**Background**

Metalwork shops that weld frames, boxes and housings in small batches want to move this work from hand welding to a collaborative laser welding robot cell: a robot arm, a clamping table, a tilt-and-turn positioner and the laser with its supplies. The buyer runs the cell with its own staff and pays for its own repairs. We expect to build 100 cells a year.

**Goals**

- Weld at the table and on the positioner with one robot.
- Position workpieces of 200 kg, their centre of mass up to 150 mm above the clamping face and 100 mm off its middle. Tilt 90° either way, and turn a full circle either way.
- The robot carries 10 kg, welding head included, at a reach of at least 1.2 m, and repeats within 0.1 mm.
- Bring at least 1.2 kW of laser light to the seam, and fill gaps with 1.2 mm wire from 15 kg spools.
- Optics that wear are changed at the cell within five minutes.
- A failed robot joint is exchanged on site with hand tools. A refitted head needs no new teaching.

**Constraints**

- Supply: 230 V single phase, 50 A, about 11 kW.
- Floor: 4 m by 2 m with the arm parked. Units move separately, none above 400 kg.
- Clamping holes of 28 mm at 100 mm, for clamps that buyers own.
- Tool flange ISO 9409-1-50-4-M6; QBH fibre plug.
- Fume, spatter and metal dust; the arm to IP54.
- The beam is open (class 4). The cell stands in a laser room whose door switch must stop it.
- The maker is a general machine builder with welding, sheet metal, machining and assembly shops, and uses outside foundries, forges, moulders, platers, gear cutters, toolmakers and electronics firms.

# The design

**One arm between two work places**

The floor and the single robot settle the layout. I set laser cabinet, table and positioner in a row and stand the arm on the table's rear right corner. From there the positioner's axis is 876 mm away, well inside a 1.2 m reach. A track behind the table would cover more, but it takes floor and adds an axis to maintain. A floor pedestal would have to be realigned each time the table moves. On the table, arm and clamping holes share one plate.

The arm's links are 647 and 600.5 mm, and the wrist adds 102.5, so it reaches 1,350 mm. The payload alone puts 10 × 9.81 × 1.35 = 132 N m on the shoulder. With the arm's own weight I estimate 270 N m. The shoulder motor gives 3.2 × 120 × 0.75 = 288 N m through its reducer, which bears 281 on average, so I rate the joint at 280, with a peak of 459. The elbow needs about 112 N m and has 140. The wrist joints are rated at 31 N m. At wrist 1 the flange stands at most √(102.5² + 94²) = 139 mm from the axis, so 10 kg there ask 13.6 N m before the hand's own weight.

One joint size throughout would mean fewer spares. But a large reducer weighs 2.97 kg and a small one 0.64. Three large ones at the wrist would add 7 kg × 9.81 × 1.25 m = 86 N m to the shoulder, which has 10 to spare. So I use one joint design in three sizes, 148, 118 and 85 mm across.

**A joint that comes off with a spanner**

Each joint is a closed module: strain wave reducer, frameless motor on a hollow shaft, brake, two encoders and drive board. A bolted flange with screws from inside would mean taking the joint apart to remove it. Instead, ten hexagon screws stand in one module and enter keyholes in the next. An 11° twist locks them, and they are tightened through a groove that a rubber band then covers. On the large joints, 10 screws × 8 kN × 0.15 friction × 64.5 mm give 774 N m against the 459 peak. A radial set screw fixes the angle.

Four wires, two for 48 V and two for the bus, run from board to board through the joints' centres. They are disconnected under the caps before a joint comes off. When power fails, a spring lifts the brake's pin between the spokes of a spring-steel star. If that happens at speed, the star slips between bronze discs at 3.8 N m in the large joints, which is 456 N m at the output, just under the reducer's peak. The elbow's slips at 2.2 × 100 = 220 N m, over its reducer's peak of 204, and the wrists' at 70, right on theirs. Friction scatters, so all three sizes need softer disc springs before release.

The housings are T-shaped, with cored cells behind a ribbed side face. A cutter can't reach those well, and 100 cells don't carry die-casting tools in several sizes. So housings and elbow are sand-cast in A356, then turned and milled at the seats. The flanges are turned and milled from 7075. The caps are moulded ABS, 600 a year in three sizes. Their ribs enter the housing's mouth with 0.15 mm play, so a knock goes into the casting. The links are aluminium tubes with turned ends, bonded and pinned. The upper one is 115 × 3 mm; where it is bored to 110, the 459 N m peak gives 459,000 / 24,300 = 19 MPa, or about 60 at most beside the pin holes.

**Light, wire and water at the head**

Hand-fitted joints have gaps, so two galvanometers wobble the beam and a guide feeds wire to it from the side. The protective window takes the spatter. It lies in a drawer held by two M3 screws, so the mirrors stay shut off behind the lens when it is changed. Only the lens's underside lies open to the slot meanwhile. An O-ring under the drawer and a gasket behind its front keep gas in and fume out. Two 6 mm dowels locate the head on its bracket, one in a round hole and one in a slot, and two of 8 mm do the same for the arm's base.

Fibre, water, gas and head leads run in one 36 mm hose outside the arm. Inside, they would need a far larger hole through every joint. The fibre leaves the laser straight to the rear and bends at 208 mm behind the cabinet. Over the elbow it is drawn at about 100 and between forearm and head at under 80, so the fibre maker's limit must be had, and the hose laid wider if it asks for more.

**Clamping along the table's edges**

The top is steel plate ground to 14.5 mm, with 119 holes; one position is left out under the arm's base. If it lay straight on the frame, the rails would block the outer rows. So it stands on 14 pads, 30 mm high and faced together after welding. With the arm stretched over the rear, the table's weight holds 270 × 9.81 × 0.41 = 1,086 N m about the rear wheels against about 270.

**Holding 200 kg on its side**

A cradle with its plate below the tilt axis would put the load's centre near that axis and need little torque. But the work would have to fit between the uprights, 574 mm apart, which would also stand in the head's way. I put the plate's face 345 mm above the axis and pay for it in torque. With the plate upright, 200 × 9.81 × 0.495 = 971 N m, plus about 219 for the cradle, makes 1,190. The 100 mm offset raises this to about 1,210. A 2 kW servo on a 161:1 cycloidal reducer holds 1,225, with a peak of 3,060. For turning, 200 × 9.81 × 0.1 = 196 N m stand against 290.

An overhung cradle on one upright would load the reducer's bearings with a further 200 × 9.81 × 0.287 = 563 N m. A second upright with a self-aligning bearing takes that away, and its hollow shaft leads the turn motor's cable in. The parts are steel plate and tube, welded and then faced and bored. Spigots centre the cradle, and dowels put both uprights on one line.

With the load out to the side, the positioner's weight leaves about 600 N m against 449 of tipping. That is too thin for a moving load, so the bed has feet for M12 floor anchors.

**Supply, assembly and service**

The cabinet is folded and welded sheet. The 1.5 kW laser sits on a shelf above its chiller, and the electrics on a tray above that. Laser and tray are screwed at the front and slide out through the door. The stop buttons and the room's door switch act in two channels on one safety relay, which opens the laser's interlock at once and cuts the drives after a controlled stop.

The joints are built and run in on the bench. The table comes first, then the arm from its base outward, the head, the positioner and the cabinet. Castors carry table and cabinet; the positioner has four eye bolts.

**Check against the brief**

The guarded set-up mode asked for below is still missing from the model that follows, and it can't be released without it.

- Workpiece of 200 kg: turning is met, with 196 N m against 290. Tilting isn't shown: only 1 % is in hand at the worst offset, on an estimated cradle weight. That weight must be summed from the parts, and the tilt drive enlarged if it runs over. A load test must prove it, and the turn reducer's bearings with it, once they are checked against the maker's limit. Travel is ±90° and ±360°. At full tilt the plate's corners pass the uprights by only 10 mm. That gap can crush a hand, and guarding against it is missed: with anyone in the room the positioner may move only at a safely limited speed and while an enabling switch on the pendant is held; this takes another pendant, servo drives with that function, and reset and start buttons outside the room's door for runs with nobody inside. All ten contacts of the safety relay and its block are in use, so the circuit has still to be worked out, and with it the speed and the distance in which the plate stops.
- Table and positioner with one robot: both lie within reach, apart from the table's far corner; to be tested with weld samples.
- Robot, 10 kg at 1.2 m: the reach is met, at 1,350 mm; the load is only estimated. At full stretch the shoulder has at most 4 % left, and a load centred well beyond the flange would exceed the rating. The arm's weight and the head's centre have to be worked out, and the shoulder drive enlarged if 1.2 m asks for over 280 N m. The table's far front corner is 1,358 mm from the base, so seams must stay short of it.
- Repeatability of 0.1 mm, IP54, 1.2 kW at the seam, gap filling and the five-minute optics change: to be tested. The feeder takes 15 kg spools of 1.2 mm wire. The table's castors don't fix the arm's place to the positioner; levelling feet and a tie must be added. The cabinet's air inlets are bare slots and need filters against metal dust.
- Joint exchange with hand tools: the couplings allow it; to be tested. Refitting the head without teaching: to be tested.
- Supply: open, with 1 A in hand by the rated currents; the real draw is to be measured. The branches add up to 22 + 13 + 6 + 6 + 2 = 49 A, but the servos' shaft power alone takes 2,750 / 230 = 12 of their 13 A, before losses and power factor. The process controller must hold them back while the laser is on. The arm's controller also slows moves that would draw more than 25 A at 48 V.
- Floor: met, 3.36 by 1.63 m, or 1.77 m deep with the cabinet door open.
- Mass: met by estimate. Table with arm is about 330 kg, positioner 315, cabinet 190, against 400.
- Clamping grid, tool flange and fibre plug: met. How the buyers' own clamps hold in a 14.5 mm plate is to be tested. Nine of the table's holes lie wholly or partly under the arm's base and the control box's shelf.
- Door switch: met in the circuit; stopping to be tested.

The outside hose is the part I trust least. It can snag, and its life over the elbow has to be proved. A fibre torn inside it could set the hose on fire, so the fibre's sheath holds a wire loop up to the plug, and the laser opens its interlock when the loop breaks or shorts. If only the glass cracks, the loop notices it once the heat reaches the wires; whether that is soon enough to spare the hose is to be tested.

design.py (build123d, millimetres) builds the pieces and their assembly, and ends with product, the parts list, where each made piece names the folder of its shop programs. Part 1 of 6:

FILE: design.py
"""Collaborative laser welding cell: six-axis arm with wobble head, perforated table, tilt-turn positioner and laser cabinet."""

from collections import defaultdict
from functools import cache
from itertools import pairwise
from math import acos, asin, cos, degrees, hypot, radians, sin, tan
from types import SimpleNamespace

from build123d import *


# ---------------------------------------------------------------- screws and small helpers

PITCH = {2.5: 0.45, 3: 0.5, 4: 0.7, 5: 0.8, 6: 1, 8: 1.25, 10: 1.5, 12: 1.75, 14: 2}
CLEAR = {2.5: 2.9, 3: 3.4, 4: 4.5, 5: 5.5, 6: 6.6, 8: 9, 10: 11, 12: 13.5, 14: 15.5}
SOCKET_HEAD = {2.5: 4.5, 3: 5.5, 4: 7, 5: 8.5, 6: 10, 8: 13, 10: 16, 12: 18, 14: 21}
SOCKET_KEY = {2.5: 2, 3: 2.5, 4: 3, 5: 4, 6: 5, 8: 6, 10: 8, 12: 10, 14: 12}
HEXAGON = {3: (5.5, 2, 2.4), 5: (8, 3.5, 4.7), 6: (10, 4, 5.2), 10: (16, 6.4, 8.4), 12: (18, 7.5, 10.8)}  # across flats, head, nut
STUD_L, WELD_NUT_H, WELD_NUT_HOLE = 12, 3.5, 6  # earth studs and weld nuts
UP = (Align.CENTER, Align.CENTER, Align.MIN)
DOWN = (Align.CENTER, Align.CENTER, Align.MAX)
FLIP = Rot(180, 0, 0)
RIGHT, LEFT, FRONT, BACK = Rot(0, 90, 0), Rot(0, -90, 0), Rot(90, 0, 0), Rot(-90, 0, 0)  # z turned to +x, -x, -y, +y


def polar(radius, angle):
    return radius * cos(radians(angle)), radius * sin(radians(angle))


def circle_of(pcd, count, start=0, z=0):
    return [Pos(*polar(pcd / 2, start + 360 * k / count), z) for k in range(count)]


def corners_of(width, depth, z=0):
    return [Pos(x * width / 2, y * depth / 2, z) for x in (-1, 1) for y in (-1, 1)]


def on(frame, spots):
    return [frame * spot for spot in spots]


def raised(spots, by):
    return [spot * Pos(0, 0, by) for spot in spots]


def turned(profile, mode=Mode.ADD):
    """Revolves a closed (radius, z) outline about Z."""
    with BuildSketch(Plane.XZ) as half:
        Polygon(*profile, align=None)
    revolve(half.sketch, Axis.Z, mode=mode)


def ring(outside, inside, z0, z1):
    turned([(inside / 2, z0), (outside / 2, z0), (outside / 2, z1), (inside / 2, z1)])


def boss(spots, d, height):
    with Locations(*spots):
        Cylinder(d / 2, height, align=UP)


def block(x, y, z, mode=Mode.ADD):
    with Locations((sum(x) / 2, sum(y) / 2, z[0])):
        Box(x[1] - x[0], y[1] - y[0], z[1] - z[0], align=UP, mode=mode)


def bore(spots, d, depth):
    with Locations(*spots):
        Cylinder(d / 2, depth, align=DOWN, mode=Mode.SUBTRACT)


def hole_and_slot(spots, d, depth):
    """The seats of two dowels: the first is round, the second a slot along the line between them."""
    first, second = spots
    bore([first], d, depth)
    with BuildSketch(Plane(second.position, second.position - first.position, Plane(second).z_dir)) as slot:
        SlotCenterToCenter(DOWEL_SLIDE, d)
    extrude(slot.sketch, -depth, mode=Mode.SUBTRACT)


def tapped(spots, m, depth):
    """A blind thread with its core hole two pitches deeper."""
    bore(spots, m, depth)
    bore(spots, m - PITCH[m], depth + 2 * PITCH[m])


def countersunk(spots, m, depth):
    bore(spots, CLEAR[m], depth)
    with Locations(*spots):
        Cone(CLEAR[m] / 2, 1.12 * m, 1.12 * m - CLEAR[m] / 2, align=DOWN, mode=Mode.SUBTRACT)


def folded(line, t, r, plane):
    """Section of a bent sheet: line is one face, the metal lies on its left, r is the inside radius."""
    near = [Vector(p) for p in line]
    normals = [(b - a).normalized().rotate(Axis.Z, 90) for a, b in pairwise(near)]
    far = [p + (m + n) * (t / (1 + m.dot(n))) for p, m, n in zip(near, [normals[0], *normals], [*normals, normals[-1]])]
    with BuildSketch(plane) as section:
        Polygon(*[(p.X, p.Y) for p in near + far[::-1]], align=None)
        for k, (m, n) in enumerate(pairwise(normals), 1):
            inner, outer = (far[k], near[k]) if m.cross(n).Z > 0 else (near[k], far[k])
            fillet(section.vertices().sort_by_distance(inner)[0], r)
            fillet(section.vertices().sort_by_distance(outer)[0], r + t)
    return section.sketch


def make_socket_screw(m, length):
    with BuildPart() as screw:
        Cylinder(m / 2, length, align=DOWN)
        Cylinder(SOCKET_HEAD[m] / 2, m, align=UP)
        with BuildSketch(Plane.XY.offset(m)):
            RegularPolygon(SOCKET_KEY[m] / 2, 6, major_radius=False)
        extrude(amount=-0.55 * m, mode=Mode.SUBTRACT)
    return screw.part


def make_button_screw(m, length):
    with BuildPart() as screw:
        turned([(0, -length), (m / 2, -length), (m / 2, 0), (0.95 * m, 0), (0.95 * m, 0.1 * m), (0.72 * m, 0.38 * m), (0.4 * m, 0.55 * m), (0, 0.55 * m)])
        with BuildSketch(Plane.XY.offset(0.55 * m)):
            RegularPolygon(0.3 * m, 6, major_radius=False)
        extrude(amount=-0.35 * m, mode=Mode.SUBTRACT)
    return screw.part


def make_countersunk_screw(m, length):
    with BuildPart() as screw:
        turned([(0, -length), (m / 2, -length), (m / 2, -0.62 * m), (1.12 * m, 0), (0, 0)])
        with BuildSketch():
            RegularPolygon(0.3 * m, 6, major_radius=False)
        extrude(amount=-0.4 * m, mode=Mode.SUBTRACT)
    return screw.part


def make_hexagon_screw(m, length):
    with BuildPart() as screw:
        with BuildSketch():
            RegularPolygon(HEXAGON[m][0] / 2, 6, major_radius=False)
        extrude(amount=HEXAGON[m][1])
        Cylinder(m / 2, length, align=DOWN)
    return screw.part


def make_coupling_screw(j):
    """ISO 10644: a hexagon screw with a captive washer, whose underside lies on z = 0."""
    d, t = j.key_washer
    with BuildPart() as screw:
        with Locations((0, 0, t)):
            add(make_hexagon_screw(j.key_m, j.key_l))
        Cylinder(d / 2, t, align=UP)
    return screw.part


def make_spring_pin(d, length):
    """ISO 8752, drawn pressed into its hole."""
    with BuildPart() as pin:
        Cylinder(d / 2, length, align=DOWN)
        chamfer(pin.edges().filter_by(GeomType.CIRCLE), d / 10)
        bore([Pos()], 0.6 * d, length)
        block((-0.06 * d, 0.06 * d), (-d, 0), (-length, 0), Mode.SUBTRACT)
    return pin.part


def make_dowel(d, length):
    with BuildPart() as dowel:
        Cylinder(d / 2, length, align=UP)
        chamfer(dowel.edges().filter_by(GeomType.CIRCLE), d / 10)
    return dowel.part


def make_set_screw(m, length):
    with BuildPart() as screw:
        Cylinder(m / 2, length, align=DOWN)
        with BuildSketch():
            RegularPolygon(m / 4, 6, major_radius=False)
        extrude(amount=-m / 2, mode=Mode.SUBTRACT)
    return screw.part


def make_nut(m, flats, height):
    with BuildPart() as nut:
        with BuildSketch():
            RegularPolygon(flats / 2, 6, major_radius=False)
            Circle(m / 2, mode=Mode.SUBTRACT)
        extrude(amount=height)
    return nut.part


def make_weld_nut():
    """DIN 929 M4, with the pilot that sits in the sheet's hole."""
    with BuildPart() as nut:
        add(make_nut(4, 9, WELD_NUT_H))
        ring(WELD_NUT_HOLE - 0.05, 4, -0.65, 0)
    return nut.part


def make_lock_nut(m):
    flats, _, height = HEXAGON[m]
    with BuildPart() as nut:
        add(make_nut(m, flats, height))
        ring(flats - 0.5, m, height, height + 1.5)
    return nut.part


def make_grommet(hole, t, way):
    """Lines a hole in a wall that reaches from z = 0 down to -t."""
    r, lip = hole / 2, hole / 2 + 2.5
    with BuildPart() as grommet:
        turned([(way / 2, -t - 1.5), (lip, -t - 1.5), (lip, -t), (r, -t), (r, 0), (lip, 0), (lip, 1.5), (way / 2, 1.5)])
    return grommet.part


def make_earth_stud():
    with BuildPart() as stud:
        turned([(0, 0), (6, 0), (6, 2), (5, 2), (5, 8), (3, 8), (3, STUD_L), (0, STUD_L)])
    return stud.part


def make_standoff(m, length, stud):
    with BuildPart() as standoff:
        with BuildSketch():
            RegularPolygon(HEXAGON[m][0] / 2, 6, major_radius=False)
        extrude(amount=length)
        Cylinder(m / 2, stud, align=DOWN)
        bore([Pos(0, 0, length)], m, 2.5 * m)
    return standoff.part


def make_plain_ring(outside, inside, height):
    """Bearing rings, encoder rings, windows and pins, as they are sold."""
    with BuildPart() as plain:
        ring(outside, inside, 0, height)
    return plain.part


def make_plain_block(width, depth, height):
    """Sensor heads, glasses and light bars, as they are sold."""
    with BuildPart() as plain:
        Box(width, depth, height, align=UP)
    return plain.part


# ---------------------------------------------------------------- the arm's sizes

SHOULDER_HEIGHT, UPPER_ARM, ELBOW_OFFSET, FOREARM, WRIST_OFFSET, TOOL_STEP = 163, 647, 123.5, 600.5, 127.8, 94
ARM_RANGE = 175
POSE = SimpleNamespace(base=-11, shoulder=9.5, elbow=139.5, wrist1=76.5, wrist2=82.2, wrist3=-82.2)
RIM_SLANT, GASKET_T, GASKET, CAP_WALL = 15, 2, 1.4, 2.5  # the caps sit on a slanted rim, on foam squeezed by 30%
KEYHOLES, KEY_START, KEY_TWIST, LOCK_ANGLE = 10, 18, 11, 72  # the coupling between two modules
PILOT_HEIGHT, PILOT_DEPTH, LOCK_DROP, LOCK_NOTCH, LAND = 4.5, 4.8, 2.4, 4, 1.5
REDUCER_SCREWS, OUTPUT_SCREWS, OUTPUT_START, WAVE_GAP, BAND_STRETCH = 12, 16, 16, 0.8, 1.2
WIRE_TUBE_D, WIRE_TUBE_WALL, WIRE_TUBE_FOOT, ROTOR_BORE, TUBE_BEARING = 12, 2, 11, 13, (10, 15, 4)  # a sealed 6700 in the rotor's tail carries the tube's far end and shuts the gap round it
WIRE_HEAD_D, WIRE_HEAD_T, WIRE_HEAD_PCD, WIRE_HUB_D, WIRE_HUB_L, WIRE_SEAT = 31, 2, 24, 15, 6, -0.8
STANDOFF_LOW, STANDOFF_STUD, STANDOFF_START, SHIELD_START, BOARD_T, BOARD_HOLE = 15, 6, 90, 30, 1.6, 14
BOARD_POSTS, PILLAR_WAY = (45, 135, 225, 315), 8  # the board with its read heads stands on posts of its own, and the cap's pillars pass it without touching
CAP_RIBS, CAP_RIB_W, CAP_RIB_IN, CAP_PLAY = range(-135, 136, 30), 1.8, 3, 0.15  # the cap's ribs reach into the housing's mouth
SOLENOID_D, SOLENOID_SUNK, SOLENOID_COLLAR, STAR_T, STAR_SPOKES, STAR_PLAY, STAR_RISE = 12, 9, (15, 2), 2, 6, 0.25, 3.8
FRICTION_T, CIRCLIP_T, CIRCLIP_LUG, CIRCLIP_GROOVE = 1.5, 1.2, 4, {18: 17, 20: 19, 22: 21, 25: 23.9}  # the brake's slip clutch, and grooves to DIN 471
GUARD_GAP, GUARD_T, GUARD_H, GUARD_FOOT_T, GUARD_RUN, GUARD_SCREW = 1.2, 1.2, 10, 1.5, 7, (2, 10.3)  # a wall between the brake's star and the leads
GLAND_DEPTH, GLAND_W, FLANGE_SPIGOT = 1.15, 2, 4.5  # the O-rings of the grease room are squeezed by 23%
CARRIER_T, CARRIER_SUNK, CARRIER_L, SEAL_DEPTH, BEARING_SHOULDER, BEARING_LAND = 2.5, 3.2, 10.5, 7.3, 1.8, 2  # the seal's carrier clamps the locating bearing
CABLE_POCKET, NOTCH_W, RIB, SLIDING_RING_T, BAND_T, O_RING_CORD = 22, 12, 4, 3, 1.5, 1.5
OUTPUT_RING_D, OUTPUT_HUB, ENCODER_T, READER, READER_GAP = 20, (18, 4.5), 3, (5, 6, 3), 0.5
TERMINALS = {"tube power": (-21, 7), "tube bus": (-19, -7), "side power": (19, 11), "side bus": (16, -8), "motor": (0, -30), "brake": (-30, -3)}  # on the small board
TOOL_TERMINALS = {"power": (-15, 3), "bus": (-11, -11), "tool": (17, 0)}


def joint_size(**given):
    """One size of joint module. Its output end lies on z = 0 and its side face looks along +x."""
    j = SimpleNamespace(**given)
    j.neck_d, j.lip_d, j.pilot_d = j.od - 2, j.od - 2 * BAND_T, j.output_d + 2
    j.rim_high = j.side_z + j.neck_d / 2 + 4
    j.rim = Pos(0, 0, j.rim_high - j.od / 2 * tan(radians(RIM_SLANT))) * Rot(0, -RIM_SLANT, 0)
    j.output_z = j.hub - j.flange
    j.link_band = j.lip + j.link_groove + LAND
    j.wave_z = j.output_z + FLANGE_SPIGOT + 1
    j.front_z = j.seat_z + CARRIER_SUNK
    j.shoulder_z = j.front_z + j.bearing[2]
    j.floor_z = j.shoulder_z + BEARING_SHOULDER
    j.seal_z = j.front_z - CARRIER_L + SEAL_DEPTH
    j.carrier_d = j.carrier_pcd + 9
    j.stack_z = j.floor_z + 1 + j.overhang
    j.shield_z = j.stack_z + j.stack + j.overhang + 2
    j.shield_t = j.bearing[2] + 2
    j.deck_z = j.shield_z + j.shield_t
    j.star_z = j.deck_z + STAR_RISE
    j.spring_z = j.star_z - FRICTION_T - j.spring_h
    j.clip_z = j.star_z + STAR_T + FRICTION_T
    j.tail_z = j.clip_z + CIRCLIP_T + ENCODER_T
    j.board_z = j.deck_z + STANDOFF_LOW
    j.ring_z = j.board_z + BOARD_T + 0.5
    j.cap_seat_z = j.deck_z + j.standoff
    j.star_r = j.solenoid_r + 3
    j.guard = Pos(j.star_r + GUARD_GAP, 0, 0)
    j.top_z = j.side_z + j.crown
    j.channel_x = (j.stator_d + j.shield_d) / 4
    j.o_ring = j.reducer_pcd - j.m - 3 - 2 * O_RING_CORD
    return j


LARGE = joint_size(
    tag="L", od=148, side_z=82, side_x=97, flange=18, crown=92, crown_r=12, blend=6,
    lip=6, hub=8, key_m=6, key_pcd=129, key_hole=12.5, key_l=20, key_washer=(11, 1.6), lock_m=3, lock_l=16, link_groove=9,
    frame=32, reducer_d=142, reducer_z=6, seat_z=34, reducer_pcd=132, m=5, reducer_l=40, output_d=110, output_pcd=98, output_l=16, spline_d=84, wave_t=15,
    bearing_name="6005", bearing=(25, 47, 12), nose_d=22, stator_d=115, stack=25, overhang=6.5, stator_rim=2.8, gap_d=87, magnet_bore=72, slots=24,
    shield_d=140, shield_m=5, shield_l=25, channel_d=9, solenoid_r=34, standoff_pcd=90, standoff=55, board_d=102, encoder_d=32,
    seal=(25, 40, 7), carrier_pcd=58, mouth_d=140, guarded=False,
    flats=20, clutch_d=36, spring_t=1, spring_h=1.4,  # slips at 3.8 N m
    lead_d=2.6, ratio=120, rated=280, peak=459, speed=150)
MEDIUM = joint_size(
    tag="M", od=118, side_z=62, side_x=72, flange=14, crown=86, crown_r=12, blend=4,
    lip=4.5, hub=6, key_m=5, key_pcd=100, key_hole=10, key_l=16, key_washer=(9, 1), lock_m=3, lock_l=16, link_groove=6.5,
    frame=25, reducer_d=110, reducer_z=5, seat_z=28, reducer_pcd=102, m=4, reducer_l=30, output_d=85, output_pcd=75, output_l=12, spline_d=65, wave_t=12,
    bearing_name="6805", bearing=(25, 37, 7), nose_d=22, stator_d=85, stack=23, overhang=5.5, stator_rim=2.2, gap_d=63, magnet_bore=51, slots=18,
    shield_d=109, shield_m=4, shield_l=16, channel_d=9, solenoid_r=34, standoff_pcd=90, standoff=50, board_d=102, encoder_d=32,
    seal=(25, 40, 7), carrier_pcd=53, mouth_d=109, guarded=True,
    flats=20, clutch_d=36, spring_t=0.8, spring_h=1.4,  # slips at 2.2 N m
    lead_d=2.2, ratio=100, rated=140, peak=204, speed=150)
SMALL = joint_size(
    tag="S", od=85, side_z=44, side_x=47.5, flange=11, crown=62, crown_r=10, blend=2.5,
    lip=3.5, hub=5, key_m=3, key_pcd=72, key_hole=7, key_l=10, key_washer=(6, 0.5), lock_m=3, lock_l=12, link_groove=4.5,
    frame=17, reducer_d=80, reducer_z=4, seat_z=24, reducer_pcd=74, m=3, reducer_l=25, output_d=60, output_pcd=52, output_l=12, spline_d=45, wave_t=10,
    bearing_name="6804", bearing=(20, 32, 7), nose_d=18, stator_d=60, stack=10, overhang=4.5, stator_rim=1.8, gap_d=43, magnet_bore=33, slots=18,
    shield_d=77, shield_m=3, shield_l=16, channel_d=6.5, solenoid_r=25, standoff_pcd=66, standoff=30, board_d=74, encoder_d=28,
    seal=(20, 35, 7), carrier_pcd=48, mouth_d=79, guarded=True,
    flats=16.8, clutch_d=28, spring_t=0.5, spring_h=1,  # slips at 0.7 N m
    lead_d=1.6, ratio=100, rated=31, peak=70, speed=180)
# Rated: what motor and reducer both bear for good, at 75% efficiency with the seal's drag. At full reach with 10 kg the shoulder holds 270 N m and the elbow 112.
# The front bearing locates the rotor both ways against the wave generator's thrust, 288, 164 and 83 N at peak torque; the rear one floats under its wave washer.
LONG_SIDE_X = WRIST_OFFSET - SMALL.side_z - SMALL.flange  # the second wrist has a longer neck
BASE_D, BASE_FOOT, BASE_PCD, BASE_BORE, BASE_SOCKET_Z = 220, 18, 185, 104, 36
BASE_DOWELS, BASE_DOWEL = circle_of(BASE_PCD, 2, 90), (8, 20)  # they keep the taught seams when the arm is refitted
BASE_DOWEL_DEPTH, DOWEL_SLIDE = BASE_DOWEL[1] / 2 + 2, 1  # the slot for a second dowel is this much longer than wide
BASE_H = SHOULDER_HEIGHT - LARGE.side_z - LARGE.flange
UPPER_TUBE_D, FORE_TUBE_D, TUBE_WALL, BOND, COLLAR, CONE = 115, 82, 3, 30, 12, 34
TUBE_SKIM, GLUE_GAP, LINK_PIN = 0.5, 0.05, (5, 8)  # the tubes' ends are turned true, bonded, and clocked by two spring pins each
UPPER_SPAN = UPPER_ARM - LARGE.side_x - MEDIUM.side_x
ELBOW_DROP = ELBOW_OFFSET - MEDIUM.side_z - MEDIUM.flange
ELBOW_DOME_R, ELBOW_DOME_Z, ELBOW_NECK_D, ELBOW_MOUTH, ELBOW_SOCKET, ELBOW_WALL, ELBOW_WAY = 50, 45, 90, 78, 24, 5, 72
TOOL_END_L = TOOL_STEP - SMALL.side_z - SMALL.flange
TOOL_FLANGE_D, TOOL_PCD, TOOL_PILOT, TOOL_ROOM_D, TOOL_ROOM_L, TOOL_BOARD_D, TOOL_BOARD_PCD = 63, 50, 31.5, 54, 24, 48, 38  # ISO 9409-1-50-4-M6
HOSE_D, STRAP_W, STRAP_T, STRAP_EAR, STRAP_GAP = 36, 24, 6, 8, 2
UPPER_EYE, FORE_EYE = (102, 125), (72, 105)  # distance and angle of the hose from a link's axis
UPPER_STRAPS, FORE_STRAP = (105, 240), 240


def side_face(j, side_x=None):
    return Pos(side_x or j.side_x, 0, j.side_z) * RIGHT


def key_spots(j, z=0):
    return circle_of(j.key_pcd, KEYHOLES, KEY_START, z)


def radial(radius, angle, z):
    return Pos(*polar(radius, angle), z) * Rot(0, 0, angle) * RIGHT


def coupling_face(j, face, lock_r):
    """The tapped half of a coupling: ten threads for the standing screws and one for the radial screw that clocks it."""
    tapped(on(face, key_spots(j)), j.key_m, j.key_l - j.lip - j.key_washer[1] + 1.5 * PITCH[j.key_m])
    bore([face * radial(lock_r, LOCK_ANGLE, -LOCK_DROP)], j.lock_m, lock_r - j.pilot_d / 2 + 1)


def keyholes(j):
    """The other half: keyholes through the lip, and a notch in the pilot for the radial screw."""
    with BuildSketch() as holes:
        for angle in range(KEY_START, 360, 360 // KEYHOLES):
            SlotArc(CenterArc((0, 0), j.key_pcd / 2, angle, KEY_TWIST), CLEAR[j.key_m])
            with Locations(polar(j.key_pcd / 2, angle + KEY_TWIST)):
                Circle(j.key_hole / 2)
    extrude(holes.sketch, j.lip, dir=(0, 0, 1), mode=Mode.SUBTRACT)
    with BuildSketch() as notch:
        with Locations(polar(j.pilot_d / 2, LOCK_ANGLE)):
            Circle(LOCK_NOTCH / 2)
    extrude(notch.sketch, PILOT_HEIGHT, dir=(0, 0, -1), mode=Mode.SUBTRACT)


def lock_spot(j):
    return radial(j.pilot_d / 2 - (LOCK_NOTCH**2 - j.lock_m**2) ** 0.5 / 2 + j.lock_l, LOCK_ANGLE, -LOCK_DROP)


# ---------------------------------------------------------------- joint modules

@cache
def housing_skin(tag, side_x):
    """The T-shaped outside of a housing, before its rim is slanted."""
    j = {size.tag: size for size in (LARGE, MEDIUM, SMALL)}[tag]
    with BuildPart() as skin:
        with Locations(Rot(0, 0, 180)):
            Cylinder(j.od / 2, j.rim_high, align=UP)
        with Locations(Pos(0, 0, j.side_z) * RIGHT):
            Cone(0.88 * j.neck_d / 2, j.neck_d / 2, side_x, align=UP)
        fillet(skin.edges().filter_by(GeomType.BSPLINE), j.blend)
    return skin.part


def rib_pockets(j, side_x):
    """The cored cells between the ribs of the side face."""
    with BuildSketch(Plane(side_face(j, side_x))) as cells:
        Circle(j.pilot_d / 2 - 1.5)
        Circle(CABLE_POCKET / 2 + RIB, mode=Mode.SUBTRACT)
        with PolarLocations(j.pilot_d / 4, KEYHOLES, KEY_START):
            Rectangle(j.pilot_d / 2, RIB, mode=Mode.SUBTRACT)
        fillet(cells.vertices(), 2)
    with BuildPart() as pockets:
        extrude(cells.sketch, side_x, dir=(-1, 0, 0))
        Cylinder(j.od / 2, j.rim_high, align=UP, mode=Mode.SUBTRACT)
    return pockets.part


def housing_bore(j):
    """From the output end: reducer seat, O-ring recess, seat of the seal's carrier with its O-ring, bearing seat and shoulder, winding room, stator seat, shield seat, mouth."""
    reducer, recess, bearing, stator, shield = j.reducer_d / 2 + 0.02, j.o_ring / 2 + O_RING_CORD, j.bearing[1] / 2, j.stator_d / 2 + 0.025, j.shield_d / 2
    winding, groove, carrier, gland = j.stator_d / 2 - j.stator_rim + 0.8, j.seat_z + 0.8 * O_RING_CORD, j.carrier_d / 2, j.front_z + GLAND_DEPTH
    mouth = [(shield, j.deck_z - 2), (j.mouth_d / 2, j.deck_z - 1)] * (j.mouth_d > j.shield_d)
    return [(reducer + 0.5, 0), (reducer, 0.5), (reducer, j.seat_z), (recess, j.seat_z), (recess, groove), (carrier + 0.3, groove), (carrier, groove + 0.3), (carrier, j.front_z),
            (bearing + GLAND_W, j.front_z), (bearing + GLAND_W, gland), (bearing + 0.3, gland), (bearing, gland + 0.3), (bearing, j.shoulder_z), (bearing - BEARING_LAND, j.shoulder_z),
            (bearing - BEARING_LAND, j.floor_z), (winding, j.floor_z), (winding, j.stack_z), (stator, j.stack_z), (stator, j.shield_z - 0.5), (stator + 0.5, j.shield_z), (shield, j.shield_z),
            *mouth, (j.mouth_d / 2, j.rim_high)]


def reducer_spots(j, z):
    return circle_of(j.reducer_pcd, REDUCER_SCREWS, 15, z)


def shield_spots(j, z):
    return circle_of(2 * j.channel_x, 3, SHIELD_START, z)


def standoff_spots(j, z):
    return circle_of(j.standoff_pcd, 3, STANDOFF_START, z)


def board_spots(j, z):
    return [Pos(*polar(j.standoff_pcd / 2, angle), z) for angle in BOARD_POSTS]


def carrier_spots(j, z):
    return [spot * FLIP for spot in circle_of(j.carrier_pcd, 4, 45, z)]


def guard_spots(z):
    return [Pos(GUARD_SCREW[0], side * GUARD_SCREW[1], z) for side in (-1, 1)]


def make_housing(j, side_x=None):
    side_x = side_x or j.side_x
    face = side_face(j, side_x)
    with BuildPart() as housing:
        add(housing_skin(j.tag, side_x))
        add(rib_pockets(j, side_x), mode=Mode.SUBTRACT)
        turned([(0, 0), *housing_bore(j), (0, j.rim_high)], Mode.SUBTRACT)
        split(bisect_by=Plane(j.rim), keep=Keep.BOTTOM)
        bore([face], j.pilot_d, PILOT_DEPTH)
        bore([face], CABLE_POCKET, side_x - j.stator_d / 2 - 2)
        bore([Pos(j.channel_x, 0, j.shield_z)], j.channel_d, j.shield_z - j.side_z)
        coupling_face(j, face, j.neck_d / 2)
        tapped([spot * FLIP for spot in reducer_spots(j, j.seat_z)], j.m, j.reducer_z + j.reducer_l - j.seat_z + 1.5 * PITCH[j.m])
        tapped(carrier_spots(j, j.front_z), 3, 6.3)
        tapped(shield_spots(j, j.shield_z), j.shield_m, j.shield_l - j.shield_t + 1.5 * PITCH[j.shield_m])
    return housing.part


def carrier_profile(j):
    """Its face on z = 0 bears on the outer ring; a web parts the circlip's room from the seal's seat, which reaches into the flexspline's cup."""
    rim, seat, land, web = j.carrier_d / 2 - 0.015, j.seal[1] / 2, j.bearing[1] / 2 - BEARING_LAND, j.seal[0] / 2 + 3
    boss_r, room, floor = seat + 2, -CIRCLIP_T - 0.5, SEAL_DEPTH - CARRIER_L
    return [(land, 0), (rim - 0.3, 0), (rim, -0.3), (rim, -CARRIER_T), (boss_r, -CARRIER_T), (boss_r, 0.5 - CARRIER_L), (boss_r - 0.5, -CARRIER_L), (seat + 0.3, -CARRIER_L),
            (seat, 1 - CARRIER_L), (seat, floor), (web, floor), (web, room), (land, room)]


def make_seal_carrier(j):
    with BuildPart() as carrier:
        turned(carrier_profile(j))
        countersunk(carrier_spots(j, -CARRIER_T), 3, CARRIER_T)
    return carrier.part


def make_shaft_seal(shaft, outside, width):
    """DIN 3760 A: its back lies on z = 0, and its lip and spring face the grease."""
    r, room = shaft / 2, (outside - shaft) / 2
    case = [(0.93, 0), (1, 0.1), (1, 0.9), (0.93, 1), (0.76, 1), (0.72, 0.95), (0.72, 0.28)]
    lip = [(0.3, 0.28), (0.25, 0.42), (0.3, 0.56), (0.3, 0.76), (0.36, 0.8), (0.36, 0.88), (0.3, 0.95), (0.23, 0.95), (0, 0.72), (0.205, 0.28), (0.22, 0)]
    with BuildPart() as seal:
        with BuildSketch(Plane.XZ):
            Polygon(*[(r + a * room, b * width) for a, b in case], *[(r + a * width, b * width) for a, b in lip], align=None)
            with Locations((r + 0.34 * width, 0.66 * width)):
                Circle(0.07 * width)
        revolve(axis=Axis.Z)
    return seal.part


def spigot_groove(j):
    """Diameter and span of the O-ring's groove in the flange's spigot."""
    return j.spline_d - 2 * GLAND_DEPTH, j.hub + 1.3, j.hub + 1.3 + GLAND_W


def flange_profile(j):
    pilot, lip, hub, spigot, tube = j.pilot_d / 2 - 0.02, j.lip_d / 2, j.output_d / 2, j.spline_d / 2 - 0.02, WIRE_HUB_D / 2
    (root, low, high), top, gland = spigot_groove(j), j.hub + FLANGE_SPIGOT, WIRE_SEAT + GLAND_DEPTH
    return [(tube, gland), (tube + GLAND_W, gland), (tube + GLAND_W, WIRE_SEAT), (WIRE_HEAD_D / 2 + 0.2, WIRE_SEAT), (WIRE_HEAD_D / 2 + 0.2, -PILOT_HEIGHT), (pilot - 0.4, -PILOT_HEIGHT),
            (pilot, 0.4 - PILOT_HEIGHT), (pilot, 0), (lip, 0), (lip, j.lip), (hub, j.lip), (hub, j.hub), (spigot, j.hub), (spigot, low), (root / 2, low), (root / 2, high), (spigot, high),
            (spigot, top - 0.5), (spigot - 0.5, top), (tube, top)]


def output_spots(j, z):
    return circle_of(j.output_pcd, OUTPUT_SCREWS, OUTPUT_START, z)


def make_flange(j):
    with BuildPart() as flange:
        turned(flange_profile(j))
        keyholes(j)
        under = [spot * FLIP for spot in output_spots(j, -PILOT_HEIGHT)]
        bore(under, CLEAR[j.m], j.hub + PILOT_HEIGHT)
        bore(under, SOCKET_HEAD[j.m] + 0.5, j.m + 0.5)
        tapped([spot * FLIP for spot in circle_of(WIRE_HEAD_PCD, 3, 0, WIRE_SEAT)], 3, 7)  # blind, to keep the grease in
    return flange.part


def wire_tube_profile(j):
    """From the hub's outer face: the foot that is pressed in to its shoulder, the plain tube, the journal."""
    root = WIRE_SEAT - WIRE_HEAD_T - j.flange
    way, foot, journal = WIRE_TUBE_D / 2 - WIRE_TUBE_WALL, WIRE_TUBE_FOOT / 2 + 0.02, TUBE_BEARING[0] / 2 - 0.01
    shoulder, neck, top = WIRE_HEAD_T + WIRE_HUB_L, round(j.tail_z - TUBE_BEARING[2] - 1 - root), round(j.ring_z + ENCODER_T + OUTPUT_HUB[1] - root)
    return [(way, 0.4), (way + 0.4, 0), (foot - 0.4, 0), (foot, 0.4), (foot, shoulder), (WIRE_TUBE_D / 2, shoulder), (WIRE_TUBE_D / 2, neck), (journal, neck),
            (journal, top - 0.6), (journal - 0.3, top), (way + 0.3, top), (way, top - 0.3)]


def make_wire_tube(j):
    with BuildPart() as tube:
        turned(wire_tube_profile(j))
    return tube.part


def wire_hub_profile():
    way, sleeve = WIRE_TUBE_FOOT / 2, WIRE_HUB_D / 2 - 0.02
    return [(way, -WIRE_HEAD_T), (WIRE_HEAD_D / 2, -WIRE_HEAD_T), (WIRE_HEAD_D / 2, 0), (sleeve, 0), (sleeve, WIRE_HUB_L - 0.4), (sleeve - 0.4, WIRE_HUB_L), (way + 0.2, WIRE_HUB_L), (way, WIRE_HUB_L - 0.3)]


def make_wire_hub():
    with BuildPart() as hub:
        turned(wire_hub_profile())
        bore(circle_of(WIRE_HEAD_PCD, 3), CLEAR[3], WIRE_HEAD_T)
    return hub.part


def rotor_seats(j):
    """Diameter and span of the ground seats: the wave generator's, 0.03 tight, and the bearings', k5. The seal runs on the front one, behind a lead-in."""
    wave_top = j.wave_z + j.wave_t
    return [(j.nose_d + 0.03, j.wave_z, wave_top), (j.bearing[0] + 0.01, wave_top + 2.5, j.shoulder_z), (j.bearing[0] + 0.01, j.shield_z, j.spring_z)]


def rotor_profile(j, stock=0):
    (nose, seat, _), tail = [d / 2 + stock for d, *_ in rotor_seats(j)], j.nose_d / 2
    shoulder, magnet, track = j.bearing[0] / 2 + 1.5, j.magnet_bore / 2 - 0.015, rotor_seats(j)[1][1]
    wave_top, stack_top, top = j.wave_z + j.wave_t, j.stack_z + j.stack, j.tail_z
    pocket, floor = TUBE_BEARING[1] / 2, top - TUBE_BEARING[2]
    return [(ROTOR_BORE / 2, j.wave_z), (nose - 0.4, j.wave_z), (nose, j.wave_z + 0.4), (nose, wave_top), (tail + 0.6, wave_top), (seat, track), (seat, j.shoulder_z),
            (shoulder, j.shoulder_z), (shoulder, j.stack_z - 2), (magnet + 1.5, j.stack_z - 2), (magnet + 1.5, j.stack_z), (magnet, j.stack_z), (magnet, stack_top - 0.5),
            (magnet - 0.5, stack_top), (shoulder, stack_top), (shoulder, j.shield_z), (seat, j.shield_z), (seat, j.spring_z - 0.3), (seat - 0.3, j.spring_z),
            (tail, j.spring_z), (tail, top - 0.4), (tail - 0.4, top), (pocket + 0.3, top), (pocket, top - 0.3), (pocket, floor), (ROTOR_BORE / 2, floor)]


def circlip_grooves(j):
    """Diameter and span: over the brake, and under the locating bearing."""
    return [(CIRCLIP_GROOVE[j.nose_d], j.clip_z - 0.1, j.clip_z + CIRCLIP_T), (CIRCLIP_GROOVE[j.bearing[0]], j.front_z - CIRCLIP_T, j.front_z + 0.1)]


def make_rotor_shaft(j):
    with BuildPart() as shaft:
        turned(rotor_profile(j))
        for d, low, high in circlip_grooves(j):
            turned([(d / 2, low), (d, low), (d, high), (d / 2, high)], Mode.SUBTRACT)
        with GridLocations(0, j.flats + 4, 1, 2):  # two flats drive the friction discs
            with Locations((0, 0, j.spring_z)):
                Box(j.nose_d, 4, j.tail_z - j.spring_z, align=UP, mode=Mode.SUBTRACT)
    return shaft.part


def shield_profile(j):
    rim, seat = j.shield_d / 2 - 0.02, j.bearing[1] / 2
    return [(seat + 0.5, 0), (rim - 0.5, 0), (rim, 0.5), (rim, j.shield_t), (seat - 2, j.shield_t), (seat - 2, j.bearing[2] + WAVE_GAP), (seat, j.bearing[2] + WAVE_GAP), (seat, 0.5)]


def make_end_shield(j):
    with BuildPart() as shield:
        turned(shield_profile(j))
        with BuildSketch():  # the way for the motor leads and the harness
            with Locations((j.stator_d / 2 + 13, 0)):
                SlotOverall(40, NOTCH_W)
        extrude(amount=j.shield_t, mode=Mode.SUBTRACT)
        bore(shield_spots(j, j.shield_t), CLEAR[j.shield_m], j.shield_t)
        bore(standoff_spots(j, j.shield_t) + board_spots(j, j.shield_t) + on(j.guard, guard_spots(j.shield_t)) * j.guarded, 3, j.shield_t)
        bore([Pos(-j.solenoid_r, 0, j.shield_t)], SOLENOID_D + 0.1, j.shield_t)
    return shield.part


def make_lead_guard():
    """It roofs the inner end of the shield's slot, and leads all wires past the star behind a wall, which begins on x = 0."""
    wide = NOTCH_W + 2 * GUARD_T
    with BuildPart() as guard:
        with BuildSketch():
            RectangleRounded(2 * GUARD_RUN, wide, 1)
            with Locations((GUARD_SCREW[0], 0)):
                SlotCenterToCenter(2 * GUARD_SCREW[1], 6.4, rotation=90)
        extrude(amount=GUARD_FOOT_T)
        with BuildSketch():
            RectangleRounded(GUARD_RUN, wide, 1, align=(Align.MIN, Align.CENTER))
        extrude(amount=GUARD_H)
        with BuildSketch():
            with Locations((GUARD_T, 0)):
                RectangleRounded(2 * GUARD_RUN, NOTCH_W, 1.5, align=(Align.MIN, Align.CENTER))
        extrude(amount=GUARD_H, mode=Mode.SUBTRACT)
        bore(guard_spots(GUARD_FOOT_T), 3.2, GUARD_FOOT_T)
    return guard.part


def make_brake_star(j):
    with BuildPart() as star:
        with BuildSketch():
            Circle(j.solenoid_r - 6)
            with PolarLocations(j.star_r - 7, STAR_SPOKES, 30):
                SlotOverall(14, 5)
            Circle((j.nose_d + STAR_PLAY) / 2, mode=Mode.SUBTRACT)
        extrude(amount=STAR_T)
    return star.part


def make_friction_disc(j):
    """Two of these turn with the rotor, and a disc spring presses them on the star."""
    with BuildPart() as disc:
        with BuildSketch():
            Circle(j.clutch_d / 2)
            with BuildSketch(mode=Mode.SUBTRACT):
                Circle((j.nose_d + STAR_PLAY) / 2)
                Rectangle(2 * j.nose_d, j.flats + STAR_PLAY, mode=Mode.INTERSECT)
        extrude(amount=FRICTION_T)
    return disc.part


def make_disc_spring(j):
    """Drawn at its fitted height, with its inner edge down."""
    inner, outer, cone, land = j.nose_d / 2 + 0.2, j.clutch_d / 2, j.spring_h - j.spring_t, 0.8
    with BuildPart() as spring:
        turned([(inner, 0), (inner + land, 0), (outer, cone), (outer, j.spring_h), (outer - land, j.spring_h), (inner, j.spring_t)])
    return spring.part


def make_circlip(shaft):
    inner, gap = CIRCLIP_GROOVE[shaft] / 2, 3.6
    across = (gap + CIRCLIP_LUG) / 2
    with BuildPart() as clip:
        with BuildSketch():
            with Locations((0, 0.5)):
                Circle(inner + 2.1)
            with Locations((0, -0.6 * inner)):
                Rectangle(gap + 2 * CIRCLIP_LUG, inner, align=(Align.CENTER, Align.MAX))
            Circle(inner + CIRCLIP_LUG, mode=Mode.INTERSECT)
            Circle(inner, mode=Mode.SUBTRACT)
            Rectangle(gap, 2 * inner, align=(Align.CENTER, Align.MAX), mode=Mode.SUBTRACT)
            with Locations(*[(x, -(((inner + CIRCLIP_LUG / 2) ** 2 - across**2) ** 0.5)) for x in (-across, across)]):
                Circle(1, mode=Mode.SUBTRACT)
        extrude(amount=CIRCLIP_T)
    return clip.part


def make_solenoid():
    """Its collar rests on z = 0."""
    with BuildPart() as case:
        Cylinder(SOLENOID_D / 2, SOLENOID_SUNK, align=DOWN)
        boss([Pos()], *SOLENOID_COLLAR)
        bore([Pos(0, 0, SOLENOID_COLLAR[1])], 4.1, SOLENOID_SUNK)
    return case.part


MOTOR_READER_H = LARGE.board_z - LARGE.tail_z + ENCODER_T + 0.5  # it hangs from the board and covers the ring's whole rim
RING_LOCK = radial(OUTPUT_HUB[0] / 2, 180, ENCODER_T + OUTPUT_HUB[1] / 2)


def make_output_ring():
    with BuildPart() as encoder:
        ring(OUTPUT_RING_D, TUBE_BEARING[0], 0, ENCODER_T)
        ring(OUTPUT_HUB[0], TUBE_BEARING[0], ENCODER_T, ENCODER_T + OUTPUT_HUB[1])
        bore([RING_LOCK], 3, OUTPUT_HUB[0] / 2)
    return encoder.part


def terminal(j, name):
    return tuple(v * j.board_d / SMALL.board_d for v in TERMINALS[name])


def make_drive_board(j):
    with BuildPart() as board:
        with BuildSketch():
            Circle(j.board_d / 2)
            Circle(BOARD_HOLE / 2, mode=Mode.SUBTRACT)
            with Locations((j.board_d / 2 + 1, 0)):
                SlotOverall(22, NOTCH_W - 2, mode=Mode.SUBTRACT)
            with PolarLocations(j.standoff_pcd / 2 + PILLAR_WAY / 2, 3, STANDOFF_START):
                SlotCenterToCenter(PILLAR_WAY, PILLAR_WAY, mode=Mode.SUBTRACT)
        extrude(amount=BOARD_T)
        bore(board_spots(j, BOARD_T), 3.2, BOARD_T)
    return board.part


def cap_crown(j, inset):
    low, r = j.rim_high - j.od * tan(radians(RIM_SLANT)) - 1, j.od / 2 - inset
    with BuildPart() as crown:
        turned([(0, low), (r - 0.5, low), (r - 3, j.top_z - inset), (0, j.top_z - inset)])
        fillet(crown.edges().filter_by(GeomType.CIRCLE).sort_by(Axis.Z)[-1], j.crown_r - inset)
    return crown.part


def cap_ribs(j, tips=False):
    """Ribs up the cap's wall. Their tips enter the housing's mouth: they centre cap and gasket, and pass a knock on to the housing."""
    reach = j.mouth_d / 2 - CAP_PLAY
    inner, ribs = max(reach - 3, j.board_d / 2 + 0.6), []
    for angle in CAP_RIBS:
        foot = Rot(0, 0, angle) * Pos(0, 0, j.rim.position.Z + polar(reach, angle)[0] * tan(radians(RIM_SLANT)) - CAP_RIB_IN)
        with BuildPart() as rib:
            with BuildSketch(Plane(foot * Pos(inner, 0, 0))):
                Rectangle(10, CAP_RIB_W, align=(Align.MIN, Align.CENTER))
            extrude(amount=j.top_z - foot.position.Z, taper=-0.6)
            if tips:
                with BuildSketch(Plane(foot * FRONT)):
                    Polygon((0, 0), (reach - 0.6, 0), (reach, 1.5), (reach, CAP_RIB_IN + 2 * GASKET), (0, CAP_RIB_IN + 2 * GASKET), align=None)
                extrude(amount=CAP_RIB_W, both=True, mode=Mode.INTERSECT)
        ribs.append(rib.part)
    return ribs


def cap_room(j):
    with BuildPart() as room:
        add(cap_crown(j, CAP_WALL))
        with Locations(*standoff_spots(j, j.cap_seat_z)):
            Cone(5.4, 5.8, 20, align=UP, mode=Mode.SUBTRACT)
        add(cap_ribs(j), mode=Mode.SUBTRACT)
    return room.part


def make_cap(j):
    seat = j.rim * Pos(0, 0, GASKET)
    with BuildPart() as cap:
        Cylinder(j.od / 2 + 1, j.top_z, align=UP)  # the bead round the rim
        split(bisect_by=Plane(seat * Pos(0, 0, 2.5)), keep=Keep.BOTTOM)
        add(cap_crown(j, 0))
        split(bisect_by=Plane(seat), keep=Keep.TOP)
        add(cap_room(j), mode=Mode.SUBTRACT)
        add(cap_ribs(j, tips=True))
        bore(standoff_spots(j, j.top_z), CLEAR[3], j.top_z - j.cap_seat_z)
        with Locations(*standoff_spots(j, j.cap_seat_z + CAP_WALL)):
            Cone(3.1, 3.5, 20, align=UP, mode=Mode.SUBTRACT)
    return cap.part


def make_cap_gasket(j):
    stretch = 1 / cos(radians(RIM_SLANT))
    with BuildPart() as gasket:
        with BuildSketch():
            Ellipse(j.od / 2 * stretch, j.od / 2)
            Ellipse((j.mouth_d / 2 + 0.4) * stretch, j.mouth_d / 2 + 0.4, mode=Mode.SUBTRACT)
        extrude(amount=GASKET_T)
    return gasket.part


def make_sliding_ring(j):
    with BuildPart() as sliding:
        ring(j.lip_d, j.output_d + 0.3, 0, SLIDING_RING_T)
    return sliding.part


def make_band(j, width):
    with BuildPart() as band:
        ring(j.od, j.lip_d - BAND_STRETCH, 0, width)  # stretched over the lip
    return band.part


def make_flexspline(j):
    """The fixed part of the reducer: hat-shaped flexspline and the crossed roller bearing's outer ring."""
    cup, outer = j.spline_d / 2 - 0.3, j.output_d / 2 + 0.3
    with BuildPart() as hat:
        turned([(cup - 0.8, j.wave_z), (cup, j.wave_z), (cup, j.seat_z - 1), (outer, j.seat_z - 1), (outer, j.reducer_z), (j.reducer_d / 2, j.reducer_z), (j.reducer_d / 2, j.seat_z), (cup - 0.8, j.seat_z)])
        bore(reducer_spots(j, j.seat_z), CLEAR[j.m], j.seat_z)
    return hat.part


def make_circular_spline(j):
    """The reducer's output: circular spline and the crossed roller bearing's inner ring."""
    with BuildPart() as spline:
        ring(j.output_d, j.spline_d, 0, j.seat_z - 1.5 - j.output_z)
        bore([spot * FLIP for spot in output_spots(j, 0)], j.m, 3 * j.m)
    return spline.part


def make_wave_generator(j):
    with BuildPart() as wave:
        with BuildSketch():
            Ellipse(j.spline_d / 2 - 1.3, j.spline_d / 2 - 2)
            Circle(j.nose_d / 2, mode=Mode.SUBTRACT)
        extrude(amount=j.wave_t)
    return wave.part


def make_stator(j):
    with BuildPart() as stator:
        ring(j.stator_d, j.gap_d, 0, j.stack)
        with Locations((0, 0, j.stack / 2)):
            with PolarLocations(j.gap_d / 2, j.slots):
                Box(2.4, 1.2, j.stack, mode=Mode.SUBTRACT)
    return stator.part


def make_winding(j):
    """One end of the coils, which stands on the stack's face."""
    outer, inner, edge = j.stator_d / 2 - j.stator_rim, j.gap_d / 2 + 1.3, 0.3 * j.overhang
    with BuildPart() as winding:
        turned([(inner, 0), (outer, 0), (outer, j.overhang - edge), (outer - edge, j.overhang), (inner + edge, j.overhang), (inner, j.overhang - edge)])
        with Locations((0, 0, j.overhang)):
            with PolarLocations((outer + inner) / 2, j.slots):
                Box(outer - inner + 2, 1, 1.5 * j.overhang, mode=Mode.SUBTRACT)
    return winding.part


def make_o_ring(inside):
    with BuildPart() as seal:
        Torus((inside + O_RING_CORD) / 2, O_RING_CORD / 2)
    return seal.part


def make_wave_washer(j):
    return make_plain_ring(j.bearing[1] - 0.4, j.bearing[1] - 4.4, WAVE_GAP)


def make_bearing_ring(size, outer):
    inside, outside, width = size
    race, middle = inside + 0.317 * (outside - inside), width / 2
    with BuildPart() as bearing:
        if outer:
            ring(outside, race + 0.5, 0, width)
            with Locations((0, 0, middle)):
                Cylinder(race / 2 + 0.9, 1.1, mode=Mode.SUBTRACT)
        else:
            ring(race, inside, 0, width)
            ring(race + 1.5, inside, middle - 0.5, middle + 0.5)
    return bearing.part


# ---------------------------------------------------------------- base, links and tool end

def base_profile():
    barrel, pilot = LARGE.od / 2, LARGE.pilot_d / 2
    return [(BASE_BORE / 2, 0), (BASE_D / 2 - 0.5, 0), (BASE_D / 2, 0.5), (BASE_D / 2, BASE_FOOT - 2), (BASE_D / 2 - 2, BASE_FOOT), (barrel + 3, BASE_FOOT), (barrel, BASE_FOOT + 3),
            (barrel, BASE_H), (pilot + 0.5, BASE_H), (pilot, BASE_H - 0.5), (pilot, BASE_H - PILOT_DEPTH), (BASE_BORE / 2, BASE_H - PILOT_DEPTH)]


BASE_BOLTS = circle_of(BASE_PCD, 4, 45)
BASE_SOCKET = radial(LARGE.od / 2, 0, BASE_SOCKET_Z)


def make_base():
    with BuildPart() as base:
        turned(base_profile())
        coupling_face(LARGE, Pos(0, 0, BASE_H), LARGE.od / 2)
        bore(on(Pos(0, 0, BASE_FOOT), BASE_BOLTS), CLEAR[10], BASE_FOOT)
        hole_and_slot([spot * FLIP for spot in BASE_DOWELS], BASE_DOWEL[0], BASE_DOWEL_DEPTH)
        bore([BASE_SOCKET], 20, (LARGE.od - BASE_BORE) / 2 + 2)  # M20 x 1.5 for the supply socket
    return base.part


def link_shoulder(j, tube_d):
    """How far from the coupling face the tube begins."""
    return j.link_band + COLLAR + (CONE if j.lip_d > tube_d else 0)

def link_end_profile(j, tube_d):
    pilot, lip, neck, collar, spigot = j.pilot_d / 2 - 0.02, j.lip_d / 2, j.output_d / 2, j.od / 2, tube_d / 2 - TUBE_WALL + TUBE_SKIM - GLUE_GAP
    shoulder, way = link_shoulder(j, tube_d), j.output_d / 2 - 5
    taper = [(collar, j.link_band + COLLAR - 2), (tube_d / 2, shoulder)]
    mouth = [(spigot - 4, shoulder + BOND), (spigot - 4, shoulder), (way, j.link_band + 4)] if spigot - 4 > way else [(way, shoulder + BOND)]
    return [(way, -PILOT_HEIGHT), (pilot - 0.4, -PILOT_HEIGHT), (pilot, 0.4 - PILOT_HEIGHT), (pilot, 0), (lip, 0), (lip, j.lip), (neck, j.lip), (neck, j.link_band - LAND),
            (lip, j.link_band - LAND), (lip, j.link_band), (collar, j.link_band), *taper, (spigot, shoulder), (spigot, shoulder + BOND - 1), (spigot - 0.6, shoulder + BOND), *mouth]


def pin_spots(d, z):
    return [radial(d / 2, angle, z) for angle in (90, 270)]


def make_link_end(j, tube_d):
    with BuildPart() as end:
        turned(link_end_profile(j, tube_d))
        keyholes(j)
        bore(pin_spots(tube_d, link_shoulder(j, tube_d) + BOND / 2), *LINK_PIN)
    return end.part


UPPER_TUBE_L = UPPER_SPAN - link_shoulder(LARGE, UPPER_TUBE_D) - link_shoulder(MEDIUM, UPPER_TUBE_D)
FORE_TUBE_L = FOREARM - SMALL.side_x - link_shoulder(SMALL, FORE_TUBE_D) - ELBOW_MOUTH + ELBOW_SOCKET


def make_round_tube(d, wall, length):
    with BuildPart() as tube:
        ring(d, d - 2 * wall, 0, length)
    return tube.part


def link_tube_profile(d, length, stub=0):
    """Bored for a link end's spigot at both ends, or turned down at its foot for a socket stub deep."""
    r, way = d / 2, d / 2 - TUBE_WALL
    seat = lambda z, into: [(way, z + into * (BOND + 1)), (way + TUBE_SKIM, z + into * (BOND + 1)), (way + TUBE_SKIM, z + into * 0.5), (way + TUBE_SKIM + 0.5, z), (r, z)]
    foot = [(way, 0), (r - TUBE_SKIM - 0.5, 0), (r - TUBE_SKIM, 0.5), (r - TUBE_SKIM, stub), (r, stub)] if stub else seat(0, 1)
    return foot + seat(length, -1)[::-1]


def link_tube_pins(d, length, stub=0):
    return pin_spots(d, (stub or BOND) / 2) + pin_spots(d, length - BOND / 2)


def make_link_tube(d, length, stub=0):
    with BuildPart() as tube:
        turned(link_tube_profile(d, length, stub))
        bore(link_tube_pins(d, length, stub), *LINK_PIN)
    return tube.part


ELBOW_OUTLET = Pos(ELBOW_MOUTH, 0, -ELBOW_DROP) * RIGHT
ELBOW_BORE, ELBOW_PINS = FORE_TUBE_D - 2 * (TUBE_SKIM - GLUE_GAP), on(ELBOW_OUTLET, pin_spots(ELBOW_NECK_D, -ELBOW_SOCKET / 2))


def dome(mouth_r, straight, r):
    """Half outline that leaves the coupling face at mouth_r and closes in a ball of radius r."""
    with BuildSketch(Plane.XZ) as half:
        with BuildLine():
            Polyline((0, -ELBOW_DOME_Z - r), (0, 0), (mouth_r, 0), (mouth_r, -straight), (r * cos(radians(12)), -ELBOW_DOME_Z - r * sin(radians(12))))
            CenterArc((0, -ELBOW_DOME_Z), r, -12, -78)
        make_face()
    return half.sketch.rotate(Axis.Z, 180)


def elbow_skin():
    with BuildPart() as skin:
        revolve(dome(MEDIUM.neck_d / 2, 14, ELBOW_DOME_R), Axis.Z)
        with Locations(ELBOW_OUTLET):
            Cylinder(ELBOW_NECK_D / 2, ELBOW_MOUTH, align=DOWN)
        fillet(skin.edges().filter_by(GeomType.BSPLINE), 2)
    return skin.part


def elbow_room():
    with BuildPart() as room:
        revolve(dome(MEDIUM.pilot_d / 2 - 3, 16, ELBOW_DOME_R - ELBOW_WALL), Axis.Z)
        with Locations(ELBOW_OUTLET):
            Cylinder(ELBOW_WAY / 2, ELBOW_MOUTH, align=DOWN)
    return room.part


def make_elbow():
    with BuildPart() as elbow:
        add(elbow_skin())
        add(elbow_room(), mode=Mode.SUBTRACT)
        bore([Pos()], MEDIUM.pilot_d, PILOT_DEPTH)
        bore([ELBOW_OUTLET], ELBOW_BORE, ELBOW_SOCKET)
        bore(ELBOW_PINS, *LINK_PIN)
        coupling_face(MEDIUM, Pos(), MEDIUM.neck_d / 2)
    return elbow.part


def tool_end_profile():
    r, pilot, face = SMALL.od / 2 - 0.5, SMALL.pilot_d / 2, -TOOL_END_L
    return [(0, face + 5), (TOOL_PILOT / 2, face + 5), (TOOL_PILOT / 2, face + 0.5), (TOOL_PILOT / 2 + 0.5, face), (TOOL_FLANGE_D / 2 - 0.5, face), (TOOL_FLANGE_D / 2, face + 0.5),
            (TOOL_FLANGE_D / 2, face + 6), (r - 3, face + 6), (r, face + 9), (r, 0), (pilot + 0.5, 0), (pilot, -0.5), (pilot, -PILOT_DEPTH), (TOOL_ROOM_D / 2, -PILOT_DEPTH),
            (TOOL_ROOM_D / 2, -TOOL_ROOM_L), (0, -TOOL_ROOM_L)]


TOOL_FACE = Pos(0, 0, -TOOL_END_L) * FLIP
TOOL_BOLTS, TOOL_BOLT_DEPTH, TOOL_DOWEL = circle_of(TOOL_PCD, 4, 45), 9.5, Pos(0, TOOL_PCD / 2, 0)
TOOL_SOCKET = radial(SMALL.od / 2 - 0.5, 0, -15)
TOOL_BOARD_SPOTS = circle_of(TOOL_BOARD_PCD, 2, 90)


def make_tool_end():
    with BuildPart() as end:
        turned(tool_end_profile())
        coupling_face(SMALL, Pos(), SMALL.od / 2 - 0.5)
        tapped(on(TOOL_FACE, TOOL_BOLTS), 6, TOOL_BOLT_DEPTH)
        bore([TOOL_FACE * TOOL_DOWEL], 6, 6)
        tapped(on(Pos(0, 0, -TOOL_ROOM_L), TOOL_BOARD_SPOTS), 3, 5)
        bore([TOOL_SOCKET], 8, (SMALL.od - TOOL_ROOM_D) / 2 + 1)  # M8 for the tool socket
    return end.part


def make_tool_board():
    with BuildPart() as board:
        Cylinder(TOOL_BOARD_D / 2, BOARD_T, align=UP)
        bore(on(Pos(0, 0, BOARD_T), TOOL_BOARD_SPOTS), 3.2, BOARD_T)
    return board.part


def make_round_socket(thread, length, d, height, contacts=False):
    """A screwed-in socket with its contact carrier, or a push-in fitting with its way for gas or water."""
    with BuildPart() as socket:
        turned([(0.3 * thread, -length), (thread / 2, -length), (thread / 2, 0), (d / 2, 0), (d / 2, 0.4 * height), (0.42 * d, 0.45 * height), (0.42 * d, height), (0.3 * thread, height)])
        if contacts:
            boss([Pos(0, 0, -length)], 0.7 * thread, length + height / 2)
    return socket.part


def strap_screw(tube_d):
    return Pos(tube_d / 2 + STRAP_T + 6, STRAP_GAP / 2 + STRAP_EAR, 0) * BACK


def make_strap(tube_d, eye):
    """A slit collar for a link, with the eye for the hose."""
    with BuildPart() as strap:
        with BuildSketch():
            Circle(tube_d / 2 + STRAP_T)
            Rectangle(tube_d / 2 + STRAP_T + 13, STRAP_GAP + 2 * STRAP_EAR, align=(Align.MIN, Align.CENTER))
            with Locations(Rot(0, 0, eye[1]) * Pos(eye[0] / 2, 0)):
                Rectangle(eye[0], 14)
            with Locations(polar(*eye)):
                Circle(HOSE_D / 2 + 5)
                Circle(HOSE_D / 2 + 1, mode=Mode.SUBTRACT)
            Circle(tube_d / 2, mode=Mode.SUBTRACT)
            Rectangle(tube_d, STRAP_GAP, align=(Align.MIN, Align.CENTER), mode=Mode.SUBTRACT)
        extrude(amount=STRAP_W / 2, both=True)
        bore([strap_screw(tube_d)], CLEAR[5], 2 * STRAP_EAR + STRAP_GAP)
    return strap.part


# ---------------------------------------------------------------- welding head (origin: on the beam, under the body)

BRACKET_T, BRACKET_R, BRACKET_TAB, BRACKET_FRONT, BRACKET_X, BRACKET_Z, BRACKET_LEAN = 8, 12, 70, 60, (-90, 83), (-87, -7), 135
HEAD_X, HEAD_Y, HEAD_H, HEAD_WALL, HEAD_FLOOR, HEAD_BACK, LID_T, BACK_PLATE_T = (-33, 63), (-40, 58), 99, 5, 7, 24, 5, 8
HEAD_MID, MOUNT_SPAN, MOUNT_Z = sum(HEAD_X) / 2, 119, (-9, 41)
LID_GASKET_T, LID_GASKET = 1, 0.8  # it keeps fume and dust from the mirrors
LID_Y, HEAD_ROOM = HEAD_Y[0] - LID_GASKET - LID_T, (HEAD_X[1] - HEAD_X[0] - 2 * HEAD_WALL, HEAD_H - 2 * HEAD_FLOOR, 10.5)
HEAD_AT = Pos(-37, -BRACKET_FRONT - BACK_PLATE_T - HEAD_Y[1], -63)
FIBRE_X, FIBRE_Y, MIRROR_Z, MIRROR_T, GALVO_D, GALVO_L, GALVO_EAR_T = 50, 24, 65, 1.5, 14, 24, 2.5  # the beam's path
PORT_D, PORT_FLANGE, PORT_H, C_MOUNT, HEAD_DOWEL = 20, (46, 30, 4), 56, (25.4, 4, 0.794), (3, 8)  # a pilot and a dowel aim the dichroic mirror
WATER_Y, WATER_Z, WATER_CROSS = 46, (14, 38), 20
LENS_BLOCK, LENS_BLOCK_H, LENS_D, BEAM_D, DRAWER_Z, DRAWER_T, DRAWER_W, DRAWER_IN, GAS_Z = 56, 38, 20, 16, -12, 10, 26, -14, -23
LENS_T, WINDOW_T, LENS_SEAL, DRAWER_PLAY = 4, 2.2, 0.8 * O_RING_CORD, 0.1  # each glass is bedded on an O-ring
RETAINER, RETAINER_PITCH, WINDOW_LEDGE, DRAWER_FRONT, DRAWER_GASKET_T, DRAWER_GASKET = (21, 17, 3), 0.75, 2.5, (54, 18, 5), 1.5, 1.2
LENS_SEAT, WINDOW_Z, DRAWER_FACE = LENS_T + LENS_SEAL, DRAWER_Z - DRAWER_T / 2 + WINDOW_LEDGE + LENS_SEAL, LENS_BLOCK / 2 + DRAWER_GASKET
DRAWER_GLAND, DRAWER_LEAD = (23, 18.5, GLAND_DEPTH - DRAWER_PLAY), 0.6  # an O-ring under the drawer shuts the nozzle's side off from the slot
NOZZLE_D, NOZZLE_L, TIP_D, TIP_L, TIP_M, TIP_STUB = 24, 122, 14, 28, 12, 12  # the wire meets the beam 9 under the tip
TIP_BORE, TIP_THROAT = 7, 8  # with a wobble of 5 mm the beam sweeps 5.2 at the tip's mouth and 5.6 at its throat
ROD_X, ROD_Y, ROD_D, ROD_Z, SWIVEL_Z, CLAMP_Z, CLAMP_X, WIRE_ANGLE, WIRE_DROP, HOLDER_T = -58, 6, 18, (-113, 84), -105, (-42, -15), -82, 49, 16.5, 12
GUIDE_D, GUIDE_SPAN, ROD_FLAT_Z, CLAMP_HOLE = 5, (-78, 78), SWIVEL_Z + 15, 4.8
GUIDE_L, GUIDE_BORE, GUIDE_THREAD, GUIDE_SOCKET = GUIDE_SPAN[1] - GUIDE_SPAN[0], 2, 8, 6  # tip and liner connector screw onto the tube's ends, M5
PLUG_Z, PLUG_FACE = 66, 10
PLUG_PORTS = [Pos(0, PLUG_FACE, 7) * BACK, Pos(PLUG_FACE, 0, 21) * RIGHT]  # the QBH plug's water goes out at the top; its inlet is low at the back, clear of the wrist
BRACKET_SEAT = Rot(BRACKET_LEAN, 0, 0)
MOUNT_SPOTS = [Pos(HEAD_MID + side * MOUNT_SPAN / 2, HEAD_Y[1], z) * FRONT for side in (-1, 1) for z in MOUNT_Z]
MOUNT_DOWELS = [Pos(HEAD_MID + side * MOUNT_SPAN / 2, HEAD_Y[1], sum(MOUNT_Z) / 2) * FRONT for side in (-1, 1)]  # they keep the tool point when the head is refitted
BRACKET_DOWELS = raised(on(HEAD_AT, MOUNT_DOWELS[::-1]), -BACK_PLATE_T)
BACK_SPOTS = [Pos(x, HEAD_Y[1], z) * BACK for x in (-20, 30) for z in (26, 50)]
LID_SEAT, LID_HOLES = Pos(HEAD_MID, HEAD_Y[0], HEAD_H / 2) * FRONT, corners_of(HEAD_X[1] - HEAD_X[0] - 8, HEAD_H - 10)
LID_SPOTS = on(LID_SEAT, LID_HOLES)
LENS_SPOTS = [spot * FLIP for spot in corners_of(24, 46)]
WATER_SPOTS = [Pos(HEAD_X[1], WATER_Y, z) * RIGHT for z in WATER_Z]
